Subject: Headset socket for our next phone

Hello,

We need a 3.5 mm headset socket for a smartphone. It connects the plug to the main board and tells the phone when a plug is in. Worn sockets are a common repair, so a repairer must be able to lift it out and drop in a new one without soldering. We expect to use 2,000,000 a year.

It lies in a pocket in the frame, and the board closes over it when the case is screwed together. The pads then lie 5.8 to 6.0 mm above the pocket floor. Nothing rigid may touch the board. The pocket can be up to 17 mm long and 8.5 mm wide. Its outline and the pad positions will follow your drawing. Please stay under 0.7 g.

The plug is the four-pole type of JEITA RC-5325A, 14 mm long from its shoulder. We take the sleeve as ending at 3 mm, the second ring as 3.5 to 5.5 mm and the first ring as 6.5 to 8.5 mm. The tip is 3.2 mm across at its base, 2.5 mm at its neck and 3.0 mm at its crown. Plugging in and pulling out should each take 3 to 29 N, and the socket must not shift under a 29 N push. A fully inserted plug that is pushed sideways must not bridge two circuits. Detection must happen in the last 2 mm of travel.

Each path carries up to 1 A at 12 V, with at most 50 milliohms. It must last 5,000 insertions and work from -35 to 85 °C. Water sealing is handled elsewhere.

We assume you have a connector maker's usual resources: tool room, turning, wire forming, die casting, stamping, moulding, plating, soldering, welding and automatic assembly, with outside suppliers for rubber parts, screws and small springs.

Regards,
Phone hardware purchasing

The designer's answer:

**What the brief fixes**

- The board stops 5.8 to 6.0 mm above the pocket floor. The board contacts must absorb that 0.2 mm spread, and everything rigid must stay below 5.8 mm.
- The plug needs 14 mm of depth and contacts on four bands.
- The worst push is 29 N along the plug. It must go into the frame, not into the contacts.
- Nothing is soldered, so the plastic never sees solder heat.

**Design decisions**

1. **One moulded block round the plug, with no metal shell.** The bore is 14.4 mm deep and the body 15.2 mm long. A 0.15 mm steel shell round four sides would add 24 × 15.2 × 0.15 mm³ × 7.9 mg/mm³ = 0.43 g. That would bring the 0.6 g socket to about 1.0 g, against a limit of 0.7 g.

2. **Each plug contact is one strip of metal from plug to pad.** A plate stands on edge beside the bore. A sprung leaf on top meets the board, and a sprung arm reaches the plug. Spring pins on the board side would add a sliding joint to every path, and the 50 milliohms leave little for extra joints.

3. **Leaves lie across the body, rooted on alternate sides.** A leaf reaches 4.7 mm from its plate. Laid lengthwise in two rows, four in a row would need 19 mm. With all seven plates on one side, their widths add up to more than 20 mm. Four on one side and three on the other fit in 15.2 mm. The first six leaves stand 1.85 mm apart and the last 2.65 mm further on.

4. **Strip 0.14 mm thick, in spring-temper phosphor bronze.** It springs, conducts, stamps and takes gold.
   - Free leaf crests stand 6.4 mm above the floor, so the board bends them 0.4 to 0.6 mm.
   - The shorter leaves have a 3.9 mm lever and 0.85 mm of flexing neck and bend. With EI = 110,000 × 1.0 × 0.14³/12 = 25 N·mm², the rate is 1/(3.9³/75 + 3.9² × 0.85/25) = about 0.8 N/mm. The longer leaves, at 4.2 mm, give about 0.6 N/mm.
   - At 0.6 mm the shorter leaf's root sees 0.47 N × 3.9 mm / (1.05 × 0.14²/6 mm³) = about 530 MPa before any notch effect, against a yield near 650 MPa.
   - A 0.20 mm strip would see about 760 MPa and yield. A 0.10 mm strip would press with about a third of the force.

5. **Two contacts on the sleeve, one on each ring.** The sleeve is longer than either ring and takes two, from opposite sides, so a plug pushed sideways off one presses harder on the other. These four arms fold up from under their plates and end in domes 1.45 mm from the axis. A 1.75 mm plug radius therefore bends them 0.3 mm, or about 0.23 to 0.37 mm with the plug's play in the bore. The domes sit 1.0, 1.95, 3.8 and 7.2 mm deep.

6. **The tip contact also gives the click.** A strip on edge bows to 1.0 mm from the axis at about 11.5 mm depth. The 3.0 mm crown pushes it back 0.5 mm, then it drops in behind. Its slopes, 52° in front and 35° behind, let the crown ride over it both ways.

7. **The detect switch opens when the plug arrives.** The crown lifts a sprung blade off a fixed strip.
   - A closing switch would have to cross a gap and build its contact force within the same short stroke. An opening one gets its force from preload.
   - The blade's dome is pushed back 0.25 mm. Its contact point stands about 1.6 times as far from the fold, so the switch opens about 0.4 mm.
   - The blade touches the plug's tip. The fixed strip never touches the plug, so the detect line is off the audio while a plug is home.

8. **Keep folds away from the wrong band.** The second sleeve arm's fold ends at 3.15 mm, before the ring at 3.5 mm. The second ring's fold ends at 6.05 mm, before the ring at 6.5 mm. The tip spring's fold is 0.09 mm behind the bore wall where the first ring ends. The first ring's own fold runs to 8.85 mm, past its band, but it lies 1.81 mm from the axis, and the base of a leaning tip reaches only about 1.65 mm.

9. **The bore guides the plug.** It narrows from 3.65 mm at the mouth to 3.6 mm behind the bands, and to 3.1 mm round the crown. The last size keeps the crown close to the switch blade. Walls of 0.8 mm over and under the 3.6 mm bore set the body height at 5.2 mm.

10. **Two side ribs key the socket to the frame.** They stand 0.45 mm proud and 1.6 mm high. If they alone take 29 N on their flat faces, the pressure is 29/(2 × 0.35 × 1.6) = 26 MPa, which glass-filled nylon can carry, as it stands more than 50 MPa even when damp and at 85 °C.

**How each piece is made at two million a year**

- **Housing:** injection moulded in PA6-GF30. Every slot and pocket opens toward the board face, so the core forms them all. One slide forms the bore. The mould parts at the foot of the top bevel.
- **Seven terminals:** stamped in progressive dies from one strip thickness, 14 million a year in all. Inside bend radii are 0.28 mm, two thicknesses. Nickel and gold go on after forming, while the parts hang on their carrier, so the contact faces must stay open to the bath.
- **Bought in:** resin, strip and plating metals. There are no bought components.

**Order of assembly**

1. Feed the housing with its board face up. Every terminal goes in straight from above.
2. Press in the first ring, second ring, second sleeve and sleeve terminals, from rear to front. No arm then has to pass a leaf already in place.
3. Press in the tip terminal, then the moving switch terminal.
4. Push a 3.0 mm pin into the bore to hold the blade back. Press in the fixed switch terminal and draw the pin. Without the pin, the strip would land on the blade's contact point.
5. Check leaf heights, then test force, continuity and switching with a gauge plug.

Barbs on the plates bite 0.08 mm into the slot ends, and the plates stand on the slot floors, which take the board's push.

**Check against the brief**

| Target | Verdict |
|---|---|
| Pocket 17 × 8.5 mm | Met: 15.2 × 7.7 mm over the ribs |
| Nothing rigid at 5.8 mm | Met: leaf roots top out at 5.62 mm |
| Under 0.7 g | Met: 0.6 g |
| Replaced without solder | Met: the socket only lies in its pocket, and its seven leaves only press on the pads |
| No shift at 29 N | Met if the frame fits closely round the ribs: 26 MPa on their faces |
| No bridging by a leaning plug | Not shown beyond nominal sizes, which leave only 0.09 mm at the closest fold. The tolerances of plug, bore and fold must be added up before release, and the fold moved back if they use up that gap; to be checked on samples |
| Detection in the last 2 mm | Met: the nose reaches the blade's dome no earlier than 14 - 12.4 = 1.6 mm before home |
| Plug forces 3 to 29 N | Insertion estimated at 5 to 6 N. Withdrawal about 3 N dry and about 2 N greasy, so missed when greasy; to be tested. Before release the tip spring's 35° slope must be made steeper, by an amount still to be worked out for 3 N with a greasy plug, at the cost of more wear |
| 1 A, 12 V, 50 milliohms | To be tested. The metal takes about 11 mm × 0.000144 Ω·mm / 0.147 mm² = 11 milliohms, plus the contacts |
| 5,000 insertions | Missed, as the estimated peaks reach or pass the yield of phosphor bronze; to be tested after the change under Weak spots |
| -35 to 85 °C | To be tested |

**Weak spots**

The model doesn't yet have either change needed before release: it still has the tip spring's 35° slope, and it lacks the soft-stamped beryllium copper strip.

- **Life of the springs.** Estimated peaks at some root notches, in the plug arms and the board leaves, reach 650 to 800 MPa, at or above the yield of phosphor bronze. The springs may take a set, so before release the strip must change to beryllium copper, stamped soft and hardened before plating. That costs more, needs the buyer's leave for beryllium, and is about 19% stiffer, which lifts the peaks to about 770 to 950 MPa against a yield of about 1,000 MPa, so they have to be worked out again.
- **Light leaf pressure.** At the 6.0 mm board height the leaves press with only about 0.25 to 0.3 N. This relies on gold against gold, so the buyer still has to be asked for gold-plated pads, and the resistance at 0.25 N has to be measured before release. More travel would load the root notches still further.
- **Domes two thicknesses high.** This is a lot for spring temper, as it spreads the metal by (0.28/0.4)² = 49% in area. The domes therefore need the soft-stamped strip too, and the first stampings must be checked for cracks.

design.py (build123d, millimetres) builds the pieces and their assembly, and ends with product, the parts list, where each made piece names the folder of its shop programs. Its other words: bodies: what moves as one, the first standing still; joins: how the copies of a body hold; flexible: thin and springy; order: each copy with the way it comes from, and how far; show: about six seconds of the product at work; part_of: the larger machine; limbs: a latch, tab or flap that bends as part of its piece; yearly: how many are made in a year; spec: the ratings, loads, sizes and flows of such a product.

FILE: design.py
"""3.5 mm four-pole headset socket with seven spring board contacts and a plug-detect switch."""
from collections import namedtuple
from math import cos, radians, sin, tan

from build123d import *


RESIN = "PA6-GF30"
STRIP = "phosphor bronze"

# Housing: the mouth is at x = 0, the board face is on top
LENGTH, WIDTH = 15.2, 6.8
HEIGHT = 5.2  # leaves a wall of 0.8 over and under the bore
FRONT_CORNER, REAR_CORNER, CORNER_R, CROWN = 0.75, 0.6, 0.4, 0.2
RIM, RIM_IN = HEIGHT - 0.4, 0.15  # bevel round the board face; the mould parts at its foot
SIDE_DRAFT, REAR_DRAFT = 0.04, 0.35  # from the rim down to the keel
KEEL, KEEL_IN = RIM - 3.5, 0.7  # bevel under the sides and the rear
WAIST = RIM - 1.6
RIB_X, RIB_W, RIB_OUT = 8.25, 1.95, 0.45  # keys for the phone's frame, from the waist up
PANEL_X, PANEL_W, PANEL_DEPTH = (5.6, 10.3), 1.4, 0.1  # shallow panels, from the waist down
RELIEF_X, RELIEF_RAMP, RELIEF = 3.7, 0.8, 0.3  # sloping relief under the front of each side
GROOVE_X, GROOVE_Y, GROOVE_L, GROOVE_W, GROOVE_H = 5.9, 1.6, 8.8, 0.8, 0.45  # cored out from below

# Bore for the 3.5 mm four-pole plug of JEITA RC-5325A: 14 long, its tip 3.2 at the base, 2.5 at the neck and 3.0 at the crown
PLUG_D, CROWN_D, AXIS_Z = 3.5, 3.0, HEIGHT / 2
MOUTH_D, BORE_D, BORE_L, LEAD_IN = 3.65, 3.6, 10.0, 0.15
TIP_BORE_D, TIP_BORE_X, TIP_BORE_L, NOSE_D, NOSE_L = 3.1, 12.0, 14.4, 2.0, 0.9  # guides the crown beside the switch
SLEEVE_X, SECOND_SLEEVE_X, RING_2_X, RING_1_X, CROWN_X = 1.0, 1.95, 3.8, 7.2, 12.4  # contacts on the plug's bands and on its crown

# Terminals: x from the leaf's middle, y up from the housing's underside, z inward from the plate's back
T, END_R, ROOT_R = 0.14, 0.2, 0.15
BEND_R, TURN = 2 * T, 3 * T  # the least inner radius, and the room that a square bend takes
PLATE_Y, SWITCH_PLATE_Y = 2.65, 2.4  # backs of the plates, from the bore's axis
PLATE_TOP, SHOULDER_L = HEIGHT - 0.3, 0.3
FLARE = 35  # the shoulders lean out to the rim, and leave a wall of 0.7 behind the plates
FOOT, TIP_FOOT, SWITCH_FOOT, LEAD = 2.4, 1.1, 1.8, 0.15  # chamfers of LEAD guide a foot into its slot
BARB, BARB_L, BITE, STAGGER = 0.11, 0.3, 0.08, 0.35  # barbs plough BITE deep, the rear ones STAGGER higher
LEAF_W, LEAF_END_W, LEAF_BEND = 1.05, 0.95, HEIGHT  # a leaf's kink and tail stay off the board face over its whole travel
LEAF_X, LEAF_PITCH, LAST_LEAF_X = 2.4, 1.85, 14.3
NEAR_FLAT, FAR_FLAT, LEAF_RAMP, LEAF_SLOPE, KINK = 0.55, 0.2, 2.2, 8, 13
SPOON_W, SPOON_L, RIDGE_H, CURL, TAIL, TAIL_R = 0.85, 1.1, 0.18, 42, 0.15, 0.25  # the crowned end of a leaf
RIDGE = 0, 0.85, 1, 0.95, 0.5, 0.2, 0.15  # its crown, in parts of RIDGE_H, from the step to the tip
ARM_W, HEAD_END, HEAD_R, DOME_D, DOME_H = 1.05, 0.68, 0.45, 0.8, 0.28  # the domed arms
LEAN, OVER_LEAN, OVER_SKEW = 45, 75, 0.6  # the second sleeve arm reaches over the plug, and slants to the rear
FOLD_Z, DOME_PRESS = 2.2, 0.3  # they fold up at FOLD_Z, and their domes stand DOME_PRESS inside the plug's outline
RISER_Y = PLATE_Y - 2 * TURN  # the face of an arm above its fold
BOW_X, BOW_RUN, BOW_RAMP, BOW_END = -1.05, 1.45, 0.6, 0.45  # the tip spring; its wide fold lies back from the plug's first ring
EASE, EASE_L, BOW_IN, BOW_OUT = 10, 0.4, 52, 87  # it curves in by two bends, and out again
FOLD_TOP, BOW_TOP = HEIGHT - 0.65, HEIGHT - 0.2  # its upper edge
BOW_LOW, BOW_DEEP, BOW_TAPER = 2.0, 1.4, 0.45  # its lower edge, which drops where the fold bears most
STOP_LOW, STOP_L = HEIGHT - 1.3, 0.3  # flange that steadies the tip terminal
BLADE_FOLD_Z, BLADE_LEAN, BLADE_PRESS, PRELOAD = 1.5, 22, 0.25, 5  # the switch's domed blade
FINGER_X, FINGER_W, FINGER_L, FINGER_LEAN = 12.85, 0.85, 1.0, 38  # it ends in a finger that leans outward
PIP_BACK, PIP_D, PIP_H = 0.35, 0.55, 0.18  # the finger's contact point
STRIP_X, STRIP_TOP, STRIP_H, STRIP_DROP = LENGTH - 0.05, HEIGHT - 0.2, 0.85, 0.45  # the fixed strip across the rear
STRIP_ROOT, STRIP_RAMP, NOTCH_Y = 0.3, 0.5, 2.6
STRIP_STEP = 0.3  # below the strip its plate steps in, and leaves a wall for the rear barb
ANVIL_Y, ANVIL_X, ANVIL_H = 1.42, 12.5, 0.45  # back and end of its forward arm, on which the pip presses
SEATING = 2  # that arm is bent so much further than it sits, and so lies hard on its wall

# Room in the housing
SLOT, PLAY, POCKET_DRAFT = T + 0.02, 0.08, 0.5  # grooves of SLOT hold a plate's edges; PLAY lies round what moves
SWING = 0.15  # more room behind an arm's slanted edge, which nears its wall as the arm gives
SLOT_WIDE, GRIP_L, FUNNEL, FUNNEL_H = 0.45, 0.45, 0.08, 0.3  # a slot is wider between its grooves, and has a lead-in
SPINE, TIP_SPINE, ARM_WALL, BLADE_WALL = 0.7, 0.9, 1.5, 1.25  # inner walls of the pockets, from the axis
OVER_SPINE = -0.5  # the second sleeve arm's window crosses the axis
BACKSTOP = RISER_Y + T + 0.25  # outer wall, which catches an arm that a crooked plug pushes too far

# A leg follows a bend (degrees, + toward the face that was inward) and ends between two edges.
Leg = namedtuple("Leg", "bend length left right free", defaults=[0])  # free: degrees further than it sits
Dome = namedtuple("Dome", "leg across back d height")  # back: from the end of that leg
Arm = namedtuple("Arm", "root heading edges legs domes end_r", defaults=[(), 0])
Terminal = namedtuple("Terminal", "side x back foot ends tongue leaf arms")  # the tongue carries the plug's arm
NEAR, FAR = -1, 1


def leaf(side):
    """The board leaf: over the board face, up a tapered ramp, and past a kink to its spoon."""
    root, end, step = [(-w / 2, w / 2) for w in (LEAF_W, LEAF_END_W, SPOON_W)]
    legs = [Leg(90, NEAR_FLAT if side == NEAR else FAR_FLAT, *root), Leg(-LEAF_SLOPE, LEAF_RAMP, *end), Leg(-KINK, 0, *step)]
    return Arm((0, LEAF_BEND), 0, root, legs)


def shoulders(*spans):
    """Tabs on the plate's top edge, which lean out along the slot's lead-in."""
    return [Arm((0, PLATE_TOP), 0, span, [Leg(-FLARE, SHOULDER_L, *span)]) for span in spans]


def dome_arm(fold, fold_z, dome_x, lean, reach, skew=0, end_r=END_R):
    """Folds up from under the plate, and leans over the plug until its dome at dome_x is reach from the axis."""
    root, half, w, a = sum(fold) / 2, (fold[1] - fold[0]) / 2, ARM_W / 2, radians(lean)
    shift, head_r, knee = root - dome_x, reach + DOME_H, BEND_R * tan(a / 2)
    riser = AXIS_Z + (head_r - RISER_Y * cos(a)) / sin(a) - knee - fold_z
    head = (RISER_Y - head_r * cos(a)) / sin(a) - knee + HEAD_END
    legs = [Leg(180, riser, 0.6 * shift + skew - w, shift + skew + w), Leg(-lean, head, shift - skew / 2 - w, shift - skew / 2 + w)]
    return Arm((root, fold_z), 180, (-half, half), legs, [Dome(1, shift, HEAD_END, DOME_D, DOME_H)], end_r)


def folded(side, x, spans, fold, arm):
    """A plate with its leaf and shoulders on top, and a tongue below from which the arm folds up."""
    tongue = [(u, arm.root[1]) for u in fold] + [(u, FOOT) for u in fold[::-1]]
    return Terminal(side, x, PLATE_Y, FOOT, (spans[0][0], spans[-1][1]), tongue, leaf(side), [arm, *shoulders(*spans)])


def domed(side, number, dome_x, spans, fold, lean=LEAN, **head):
    """A contact for one of the plug's bands."""
    x = LEAF_X + number * LEAF_PITCH
    return folded(side, x, spans, fold, dome_arm(fold, FOLD_Z, dome_x - x, lean, PLUG_D / 2 - DOME_PRESS, **head))


def tip_contact(ends, front, rear):
    """A spring on edge that folds tightly back just ahead of its front shoulder, and bows in behind the plug's crown."""
    bow, stop = (BOW_LOW, BOW_TOP), (-BOW_TOP, -STOP_LOW)
    tongue = [(BOW_X, BOW_DEEP), (BOW_X + BOW_TAPER, BOW_LOW), (ends[0], BOW_LOW), (ends[0], PLATE_TOP), (BOW_X, PLATE_TOP)]
    spring = [Leg(180, BOW_TAPER, BOW_LOW, FOLD_TOP),  # the fold is round, with a radius of two thicknesses
              Leg(0, BOW_RUN - BOW_TAPER, *bow), Leg(-EASE, EASE_L, *bow), Leg(EASE - BOW_IN, BOW_RAMP, *bow), Leg(BOW_OUT, BOW_END, *bow)]
    flange = [Arm((0, PLATE_TOP), 0, rear, [Leg(0, BOW_TOP - PLATE_TOP, *rear)]), Arm((ends[1], 0), -90, stop, [Leg(90, STOP_L, *stop)])]
    arms = [Arm((BOW_X, 0), 90, (BOW_DEEP, FOLD_TOP), spring, end_r=END_R), *flange, *shoulders(front)]
    return Terminal(NEAR, LEAF_X + 4 * LEAF_PITCH, PLATE_Y, TIP_FOOT, ends, tongue, leaf(NEAR), arms)


def moving_contact(spans, fold):
    """A domed blade whose finger presses on the fixed strip until the plug's crown lifts it off."""
    x = LEAF_X + 5 * LEAF_PITCH
    arm = dome_arm(fold, BLADE_FOLD_Z, CROWN_X - x, BLADE_LEAN, CROWN_D / 2 - BLADE_PRESS)
    (riser, head), pip = arm.legs, x + arm.root[0] - FINGER_X
    rear = pip - FINGER_W / 2
    legs = [Leg(180, riser.length, rear, (arm.edges[1] + head.right) / 2), head._replace(left=rear, free=PRELOAD),
            Leg(BLADE_LEAN + FINGER_LEAN, FINGER_L, rear, rear + FINGER_W)]
    return folded(FAR, x, spans, fold, arm._replace(legs=legs, domes=[*arm.domes, Dome(2, pip, PIP_BACK, PIP_D, PIP_H)]))


def fixed_contact(span):
    """A strip that lies across the rear and turns forward along a wall. The plug never touches it."""
    edge, low = STRIP_X - TURN - LAST_LEAF_X, STRIP_TOP - STRIP_H - STRIP_DROP
    ends = span[0], edge - STRIP_STEP
    tongue = [(edge, PLATE_TOP), (ends[1], PLATE_TOP), (ends[1], low), (edge, low)]
    strip, anvil = (-STRIP_TOP, STRIP_H - STRIP_TOP), (-STRIP_TOP, ANVIL_H - STRIP_TOP)
    root = strip[0] + STRIP_DROP, strip[1] + STRIP_DROP
    across, forward = SWITCH_PLATE_Y + ANVIL_Y - 2 * TURN - STRIP_ROOT - STRIP_RAMP, STRIP_X - TURN - STRIP_RAMP - ANVIL_X
    legs = [Leg(90, STRIP_ROOT, *root), Leg(0, STRIP_RAMP, *strip), Leg(0, across, *strip),
            Leg(90, STRIP_RAMP, *anvil, free=SEATING), Leg(0, forward, *anvil)]
    arms = [Arm((edge, 0), -90, root, legs, end_r=END_R), *shoulders(span)]
    return Terminal(NEAR, LAST_LEAF_X, SWITCH_PLATE_Y, SWITCH_FOOT, ends, tongue, leaf(NEAR), arms)


# The pairs are the ends of each plate's shoulders. fold gives the edges of the arm's root, which ends short of the plug's next band
SLEEVE = domed(NEAR, 0, SLEEVE_X, [(-1.2, -0.75), (0.8, 1.3)], fold=(-0.85, 0.4), end_r=HEAD_R)
SECOND_SLEEVE = domed(FAR, 1, SECOND_SLEEVE_X, [(-3.0, -1.95), (-1.55, -1.2), (0.8, 1.35)], fold=(-2.65, -1.1),
                      lean=OVER_LEAN, skew=OVER_SKEW)
RING_2 = domed(NEAR, 2, RING_2_X, [(-1.8, -1.25), (0.85, 1.3)], fold=(-1.45, -0.05))
RING_1 = domed(FAR, 3, RING_1_X, [(-1.7, -1.1), (0.8, 1.35)], fold=(-1.1, 0.9))
TIP = tip_contact((-0.1, 2.3), (BOW_X, -0.7), (1.6, 2.3))
MOVING = moving_contact([(-1.45, -0.75), (1.6, 2.6)], fold=(-0.55, 1.65))
FIXED = fixed_contact((-1.1, -0.7))
DOMED = [SLEEVE, SECOND_SLEEVE, RING_2, RING_1]
TERMINALS = [*DOMED, TIP, MOVING, FIXED]


def plate_sketch(t):
    """The base plate, with a chamfered foot, a barb on each edge, a neck for the leaf and a tongue."""
    (front, rear), (left, right), low, high = t.ends, t.leaf.edges, t.foot + LEAD, t.foot + LEAD + BARB_L
    with BuildSketch() as plate:
        Polygon((front + LEAD, t.foot), (rear - LEAD, t.foot), (rear, low), (rear, low + STAGGER), (rear + BARB, high + STAGGER),
                (rear, high + STAGGER), (rear, PLATE_TOP), (front, PLATE_TOP), (front, high), (front - BARB, high), (front, low), align=None)
        Polygon(*t.tongue, align=None)
        roots = [(left, PLATE_TOP), t.tongue[0] if t is FIXED else (right, PLATE_TOP)]
        Polygon(*roots, (right, LEAF_BEND), (left, LEAF_BEND), align=None)
        roots += t.tongue[2:3] if t in (TIP, FIXED) else t.tongue[2:]
        fillet([plate.vertices().sort_by_distance(root)[0] for root in roots], ROOT_R)
    return plate.sketch


def dome_solid(dome):
    h, r = dome.height, dome.d / 2
    with BuildPart() as cap:
        with BuildSketch(Plane.XZ):
            with BuildLine():
                RadiusArc((0, h), (r, 0), (r * r + h * h) / (2 * h))
                Polyline((r, 0), (0, 0), (0, h))
            make_face()
        revolve(axis=Axis.Z)
    return cap.part


def bent(angle):
    """From the start of a bend to its end."""
    centre = Pos(Z=TURN if angle > 0 else -BEND_R)
    return centre * Rot(X=angle) * centre.inverse()


def spoon():
    """A leaf's end, crowned across its whole width. Its ridge runs out over a curl into the rounded tip."""
    curled = Pos(Y=SPOON_L) * bent(CURL)
    places = [Pos(Y=SPOON_L * n / 4) for n in range(5)] + [curled, curled * Pos(Y=TAIL)]
    widths = [SPOON_W] * 5 + [SPOON_W - TAIL_R / 3, SPOON_W - 1.4 * TAIL_R]
    with BuildPart() as part:
        for at, width, rise in zip(places, widths, RIDGE):
            with BuildSketch(at * Plane.XZ.location):
                with BuildLine():
                    top, under = [Bezier((-width / 2, z), (0, z - 2 * rise * RIDGE_H), (width / 2, z)) for z in (0, T)]
                    Line(top @ 0, under @ 0)
                    Line(top @ 1, under @ 1)
                make_face()
        loft()
    return part.part


def arm_solid(arm, end=None):
    """Bend by bend and leg by leg, from the plate's edge outward."""
    at, (left, right) = Pos(*arm.root) * Rot(Z=arm.heading), arm.edges
    with BuildPart() as part:
        for n, leg in enumerate(arm.legs):
            if leg.bend:
                with BuildSketch(at * Plane.XZ.location):
                    Polygon((left, 0), (right, 0), (right, T), (left, T), align=None)
                axis = Axis((0, 0, TURN if leg.bend > 0 else -BEND_R), (leg.bend, 0, 0))
                revolve(axis=axis.located(at), revolution_arc=abs(leg.bend))
                at = at * bent(leg.bend)
            if leg.length:
                with BuildSketch(at) as flat:
                    Polygon((left, 0), (right, 0), (leg.right, leg.length), (leg.left, leg.length), align=None)
                    if arm.end_r and n == len(arm.legs) - 1:
                        fillet(flat.vertices().group_by(Axis.Y)[-1], arm.end_r)
                extrude(amount=T)
            at, left, right = at * Pos(Y=leg.length), leg.left, leg.right
            for dome in arm.domes:
                if dome.leg == n:
                    place = at * Pos(dome.across, -dome.back) * Rot(Y=180)
                    add(place * dome_solid(dome))
                    add(place * Pos(Z=-T) * dome_solid(dome), mode=Mode.SUBTRACT)
        if end:
            add(at * end)
    return part.part


def terminal(t):
    with BuildPart() as part:
        extrude(plate_sketch(t), amount=T)
        add(arm_solid(t.leaf, spoon()))
        for arm in t.arms:
            add(arm_solid(arm))
        if t.side == NEAR:
            mirror(about=Plane.YZ, mode=Mode.REPLACE)
    return part.part


def make_sleeve_terminal():
    return terminal(SLEEVE)


def make_second_sleeve_terminal():
    return terminal(SECOND_SLEEVE)


def make_second_ring_terminal():
    return terminal(RING_2)


def make_first_ring_terminal():
    return terminal(RING_1)


def make_tip_terminal():
    return terminal(TIP)


def make_fixed_switch_terminal():
    return terminal(FIXED)


def make_moving_switch_terminal():
    return terminal(MOVING)


def plan(z, front_in, side_in, rear_in):
    """The housing's outline at a height: a crowned front and four bevelled corners."""
    w, front, rear, a, b = WIDTH / 2 - side_in, CROWN + front_in, LENGTH - rear_in, FRONT_CORNER, REAR_CORNER
    with BuildSketch(Plane.XY.offset(z)) as outline:
        with BuildLine():
            ThreePointArc((front, w - a), (front_in, 0), (front, a - w))
            Polyline((front, a - w), (front + a, -w), (rear - b, -w), (rear, b - w),
                     (rear, w - b), (rear - b, w), (front + a, w), (front, w - a))
        make_face()
        fillet(outline.vertices(), CORNER_R)
    return outline.sketch


def housing_blank():
    """The outside of the housing."""
    w = WIDTH / 2
    with BuildPart() as body:
        loft([plan(0, 2 * SIDE_DRAFT, KEEL_IN, KEEL_IN + REAR_DRAFT), plan(KEEL, SIDE_DRAFT, SIDE_DRAFT, REAR_DRAFT),
              plan(RIM, 0, 0, 0), plan(HEIGHT, RIM_IN, RIM_IN, RIM_IN)], ruled=True)
        for side in NEAR, FAR:
            out = side * (w + 2 * RELIEF)
            with BuildSketch(Plane.XY.offset(WAIST)):
                Polygon((0, side * w), (RELIEF_X, side * w), (RELIEF_X + 2 * RELIEF_RAMP, out), (0, out), align=None)
            extrude(amount=WAIST, dir=(0, -side * RELIEF, KEEL - WAIST), mode=Mode.SUBTRACT)
        with BuildSketch(Plane.XY.offset(WAIST)):
            with Locations([(x, side * w) for x in PANEL_X for side in (NEAR, FAR)]):
                Rectangle(PANEL_W, 2 * PANEL_DEPTH)
        extrude(amount=-WAIST, mode=Mode.SUBTRACT)
        with BuildSketch(Plane.XY.offset(RIM)):
            with Locations((RIB_X, 0)):
                RectangleRounded(RIB_W, WIDTH + 2 * RIB_OUT, 0.1)
        extrude(amount=WAIST - RIM, taper=1)
        with BuildSketch():
            with Locations((GROOVE_X, -GROOVE_Y), (GROOVE_X, GROOVE_Y)):
                SlotOverall(GROOVE_L, GROOVE_W)
        extrude(amount=GROOVE_H, taper=3, mode=Mode.SUBTRACT)
    return body.part


def bore():
    """The plug's bore, with its lead-in, a taper down to the guide round the plug's crown, and a cone for its nose."""
    mouth, r, tip = MOUTH_D / 2, BORE_D / 2, TIP_BORE_D / 2
    with BuildPart() as pin:
        with BuildSketch(Plane.XY.offset(AXIS_Z)):
            Polygon((0, 0), (TIP_BORE_L, 0), (TIP_BORE_L, NOSE_D / 2), (TIP_BORE_L - NOSE_L, tip), (TIP_BORE_X, tip + 0.02),
                    (BORE_L, r), (2 * LEAD_IN, mouth), (0, mouth + LEAD_IN), align=None)
        revolve(axis=Axis((0, 0, AXIS_Z), (1, 0, 0)))
    return pin.part


def pocket(side, floor, x0, x1, y0, y1, draft=POCKET_DRAFT, heel=0, top=HEIGHT, skew=0, nose=0):
    """Sunk from the top; skew shifts its inner wall to the rear, and nose rounds that wall's front corner."""
    corners = [(x, side * y) for x, y in ((x0 + skew, y0), (x1 + skew, y0), (x1, y1), (x0, y1))]
    with BuildPart() as room:
        with BuildSketch(Plane.XY.offset(top)) as mouth:
            Polygon(*corners[::side], align=None)
            if nose:
                fillet(mouth.vertices().sort_by_distance(corners[0])[0], nose)
        extrude(amount=floor - top, taper=draft)
        if heel:  # follows the fold, and keeps the outer wall whole
            fillet(room.edges().group_by(Axis.Z)[0].sort_by(Axis.Y)[0 if side == NEAR else -1], heel)
    return room.part


def funnel(side, top, x0, x1, y0, y1):
    return pocket(side, top - FUNNEL_H, x0 - FUNNEL, x1 + FUNNEL, y0 - FUNNEL, y1 + FUNNEL, draft=16, top=top)


def lead_in(t, x0, x1):
    """The mouth of a slot, on whose outer slope the shoulders lie."""
    inner, outer = t.back - SLOT, t.back + (HEIGHT - PLATE_TOP) * tan(radians(FLARE))
    section = [(inner, HEIGHT - FUNNEL_H), (t.back, PLATE_TOP), (outer, HEIGHT), (inner - FUNNEL, HEIGHT)]
    with BuildPart() as room:
        with BuildSketch(Plane.YZ.offset(x0)):
            Polygon(*[(t.side * y, z) for y, z in section][::t.side], align=None)
        extrude(amount=x1 - x0)
    return room.part

def pockets():
    """Slots for the plates and pockets for the arms, all open to the board face."""
    grip, lean_out, strip_floor = BARB - BITE, 0.04, STRIP_TOP - STRIP_H - PLAY  # lean_out: what the draft takes from an outer wall
    with BuildPart() as room:
        for t in TERMINALS:
            front, rear = t.x + t.ends[0] - grip, t.x + t.ends[1] + grip
            add(pocket(t.side, t.foot, front, rear, t.back - SLOT, t.back, draft=0))
            add(lead_in(t, t.x + BOW_X - PLAY if t is TIP else front - FUNNEL, rear + (STRIP_STEP if t is FIXED else FUNNEL)))
        # The bore opens wide only at an arm's head; the riser's overhang ahead of its fold meets the backstop
        for t in *DOMED, MOVING:
            arm = t.arms[0]
            root, half, fold_z = t.x + arm.root[0], arm.edges[1] + PLAY, arm.root[1]
            front, rear = root - arm.legs[0].right - PLAY, root - arm.legs[0].left + PLAY
            spine, wall = (TIP_SPINE, BLADE_WALL) if t is MOVING else (SPINE, ARM_WALL)
            add(pocket(t.side, fold_z - TURN - PLAY, root - half, root + half, wall, t.back + lean_out, heel=TURN))
            if t is SECOND_SLEEVE:  # a slanted window, and room for its plate to lean into
                add(pocket(t.side, AXIS_Z, front, rear + SWING, OVER_SPINE, wall + PLAY, skew=1.5 * OVER_SKEW))
                add(pocket(t.side, t.foot, root, t.x + t.ends[1] - GRIP_L, t.back - SLOT_WIDE, t.back + lean_out))
            else:
                add(pocket(t.side, AXIS_Z, front, rear, spine, wall + PLAY, nose=arm.end_r))
            if t is not MOVING:  # its floor rises with the riser's edge
                floor = Plane((root - half, 0, fold_z - PLAY / 2), z_dir=(arm.legs[0].length, 0, root - half - front))
                add(pocket(t.side, fold_z, front, root, ARM_WALL, BACKSTOP).split(floor))
        # the tip spring: its fold, leg and bow, the lead-in of its foot, and the seat of its flange
        fold, (front, rear), back = TIP.x + BOW_X, [TIP.x + end for end in TIP.ends], TIP.back + lean_out
        add(pocket(NEAR, BOW_DEEP - PLAY, fold - TURN - PLAY, fold + BOW_TAPER, ARM_WALL, back))
        add(pocket(NEAR, BOW_DEEP - PLAY, fold, fold + BOW_TAPER + SWING, ARM_WALL, BACKSTOP))
        add(pocket(NEAR, BOW_LOW - PLAY, fold, rear - GRIP_L, ARM_WALL, back))
        add(pocket(NEAR, BOW_LOW - PLAY, fold + BOW_RUN + EASE_L, rear + TURN, TIP_SPINE, BACKSTOP))
        add(funnel(NEAR, BOW_LOW - PLAY, front + FUNNEL, rear - GRIP_L - 2 * FUNNEL, TIP.back - SLOT, TIP.back - T / 2))
        flange = rear, rear + BEND_R + SLOT, TIP.back - TURN - STOP_L - grip, TIP.back
        add(pocket(NEAR, STOP_LOW, *flange, draft=0))
        add(funnel(NEAR, HEIGHT, *flange))
        # the slot for the fixed strip's tongue, the groove whose inner wall backs its arm, and the notch in the rear wall
        add(pocket(NEAR, strip_floor - STRIP_DROP, FIXED.x, STRIP_X, FIXED.back - SLOT, FIXED.back, draft=0))
        anvil = FINGER_X, LENGTH + PLAY, ANVIL_Y - T, ANVIL_Y - T + SLOT_WIDE
        add(pocket(FAR, strip_floor, *anvil, draft=0))
        add(funnel(FAR, HEIGHT, *anvil))
        with BuildSketch(Plane.YZ.offset(STRIP_X - TURN)):
            y0, y1 = -NOTCH_Y, -SWITCH_PLATE_Y + TURN + STRIP_ROOT
            Polygon((y0, HEIGHT), (y0, strip_floor - STRIP_DROP), (y1, strip_floor - STRIP_DROP), (y1 + STRIP_RAMP, strip_floor),
                    (ANVIL_Y, strip_floor), (ANVIL_Y, HEIGHT), align=None)
        extrude(amount=LENGTH - STRIP_X + TURN)
    return room.part


def make_housing():
    with BuildPart() as housing:
        add(housing_blank())
        add(bore(), mode=Mode.SUBTRACT)
        add(pockets(), mode=Mode.SUBTRACT)
    return housing.part


def seat(t):
    return Plane((t.x, t.side * t.back, 0), x_dir=(t.side, 0, 0), z_dir=(0, -t.side, 0)).location


if __name__ == "__main__":
    assembly = Compound(children=[
        Location() * make_housing(),  # Housing-1
        seat(SLEEVE) * make_sleeve_terminal(),  # Sleeve terminal-1
        seat(SECOND_SLEEVE) * make_second_sleeve_terminal(),  # Second sleeve terminal-1
        seat(RING_2) * make_second_ring_terminal(),  # Second ring terminal-1
        seat(RING_1) * make_first_ring_terminal(),  # First ring terminal-1
        seat(TIP) * make_tip_terminal(),  # Tip terminal-1
        seat(MOVING) * make_moving_switch_terminal(),  # Moving switch terminal-1
        seat(FIXED) * make_fixed_switch_terminal(),  # Fixed switch terminal-1
    ])

NAMES = ["Sleeve terminal", "Second sleeve terminal", "Second ring terminal", "First ring terminal", "Tip terminal",
         "Moving switch terminal", "Fixed switch terminal"]

# Degrees that the arms give. A leaf: 0.6 mm under the board, and 0.8 until the board lands on the leaves' roots. A dome: 0.3.
# The tip spring: 0.5 on the plug's crown and 0.35 behind it. The switch's blade: 0.25, which opens the switch by 0.4.
LEAF_WORK, LEAF_GIVE, DOME_GIVE, CROWN_GIVE, SEATED_GIVE, BLADE_GIVE = 8, 11, 7.5, 8.5, 5.5, 6.5
LEAVES = [f"leaf {n + 1}" for n in range(len(TERMINALS))]
ARMS = ["sleeve arm", "second sleeve arm", "second ring arm", "first ring arm"]


def limb(name, t, low, high, root, axis, give):
    """What lies between the corners low and high of a terminal bends about root."""
    low, high, root = [(t.side * x, y, z) for x, y, z in (low, high, root)]
    return {"name": name, "of": f"{NAMES[TERMINALS.index(t)]}-1", "box": [list(map(min, low, high)), list(map(max, low, high))],
            "at": tuple((seat(t) * Pos(root)).position), "axis": axis, "range": [0, give]}


def leaf_limb(name, t):
    half, hinge = LEAF_W / 2 + T, STRIP_TOP + T / 5 if t is FIXED else PLATE_TOP  # the last leaf passes over its own strip
    return limb(name, t, (-half, hinge, -T), (half, 2 * HEIGHT, WIDTH), (0, hinge, T / 2), (t.side, 0, 0), LEAF_GIVE)


def folded_limb(name, t, give):
    x, fold_z = t.arms[0].root
    return limb(name, t, (-WIDTH, 0, 2 * T), (WIDTH, HEIGHT + T / 2, WIDTH), (x, fold_z - TURN + T / 2, TURN), (-t.side, 0, 0), give)


limbs = [
    *(folded_limb(name, t, DOME_GIVE) for name, t in zip(ARMS, DOMED)),
    folded_limb("switch blade", MOVING, BLADE_GIVE),
    limb("tip spring", TIP, (-WIDTH, 0, 2 * T), (TIP.ends[1] + 1.2 * T, HEIGHT, PLATE_Y),
         (BOW_X - TURN + T / 2, (BOW_DEEP + FOLD_TOP) / 2, TURN), (0, 0, -1), CROWN_GIVE),
    *map(leaf_limb, LEAVES, TERMINALS),
]

product = {
    "name": "3.5 mm headset socket with spring board contacts",
    "yearly": 2000000,
    "pieces": {
        "Housing": {"folder": "housing", "material": RESIN, "finish": "black plastic"},
        **{name: {"folder": name.lower().replace(" ", "_"), "material": STRIP, "flexible": True,
                  "finish": "gold"} for name in NAMES},
    },
    "bodies": {"socket": ["Housing-1"]},
    "joins": [[f"{name}-1", "Housing-1", "press"] for name in NAMES],
    "limbs": limbs,
    # The domed terminals go in from the rear to the front, so that no arm has to pass a leaf that is already there.
    # A pin of CROWN_D in the bore holds the switch's blade back while the fixed terminal goes in past its pip
    "order": [{"put": ["Housing-1"]}, *({"put": [f"{name}-1"], "from": [0, 0, 1], "travel": HEIGHT} for name in NAMES[3::-1] + NAMES[4:])],
    "show": [
        {"move": dict.fromkeys(LEAVES, LEAF_WORK), "seconds": 1.2},
        {"move": dict.fromkeys(ARMS[:2], DOME_GIVE), "seconds": 0.5},
        *({"move": {name: DOME_GIVE}, "seconds": 0.5} for name in ARMS[2:]),
        {"move": {"tip spring": CROWN_GIVE}, "seconds": 0.6},
        {"move": {"tip spring": SEATED_GIVE, "switch blade": BLADE_GIVE}, "seconds": 0.8},
        {"move": dict.fromkeys([*ARMS, "tip spring", "switch blade"], 0), "seconds": 1},
        {"move": dict.fromkeys(LEAVES, 0), "seconds": 1},
    ],
    "part_of": "mobile phone",
    "spec": {"size": [LENGTH, WIDTH + 2 * RIB_OUT, None], "grams": 0.6, "volts": 12,
             "loads": [{"on": "Housing-1", "newtons": 29, "way": [1, 0, 0]}]},  # the hardest push of a plug
}
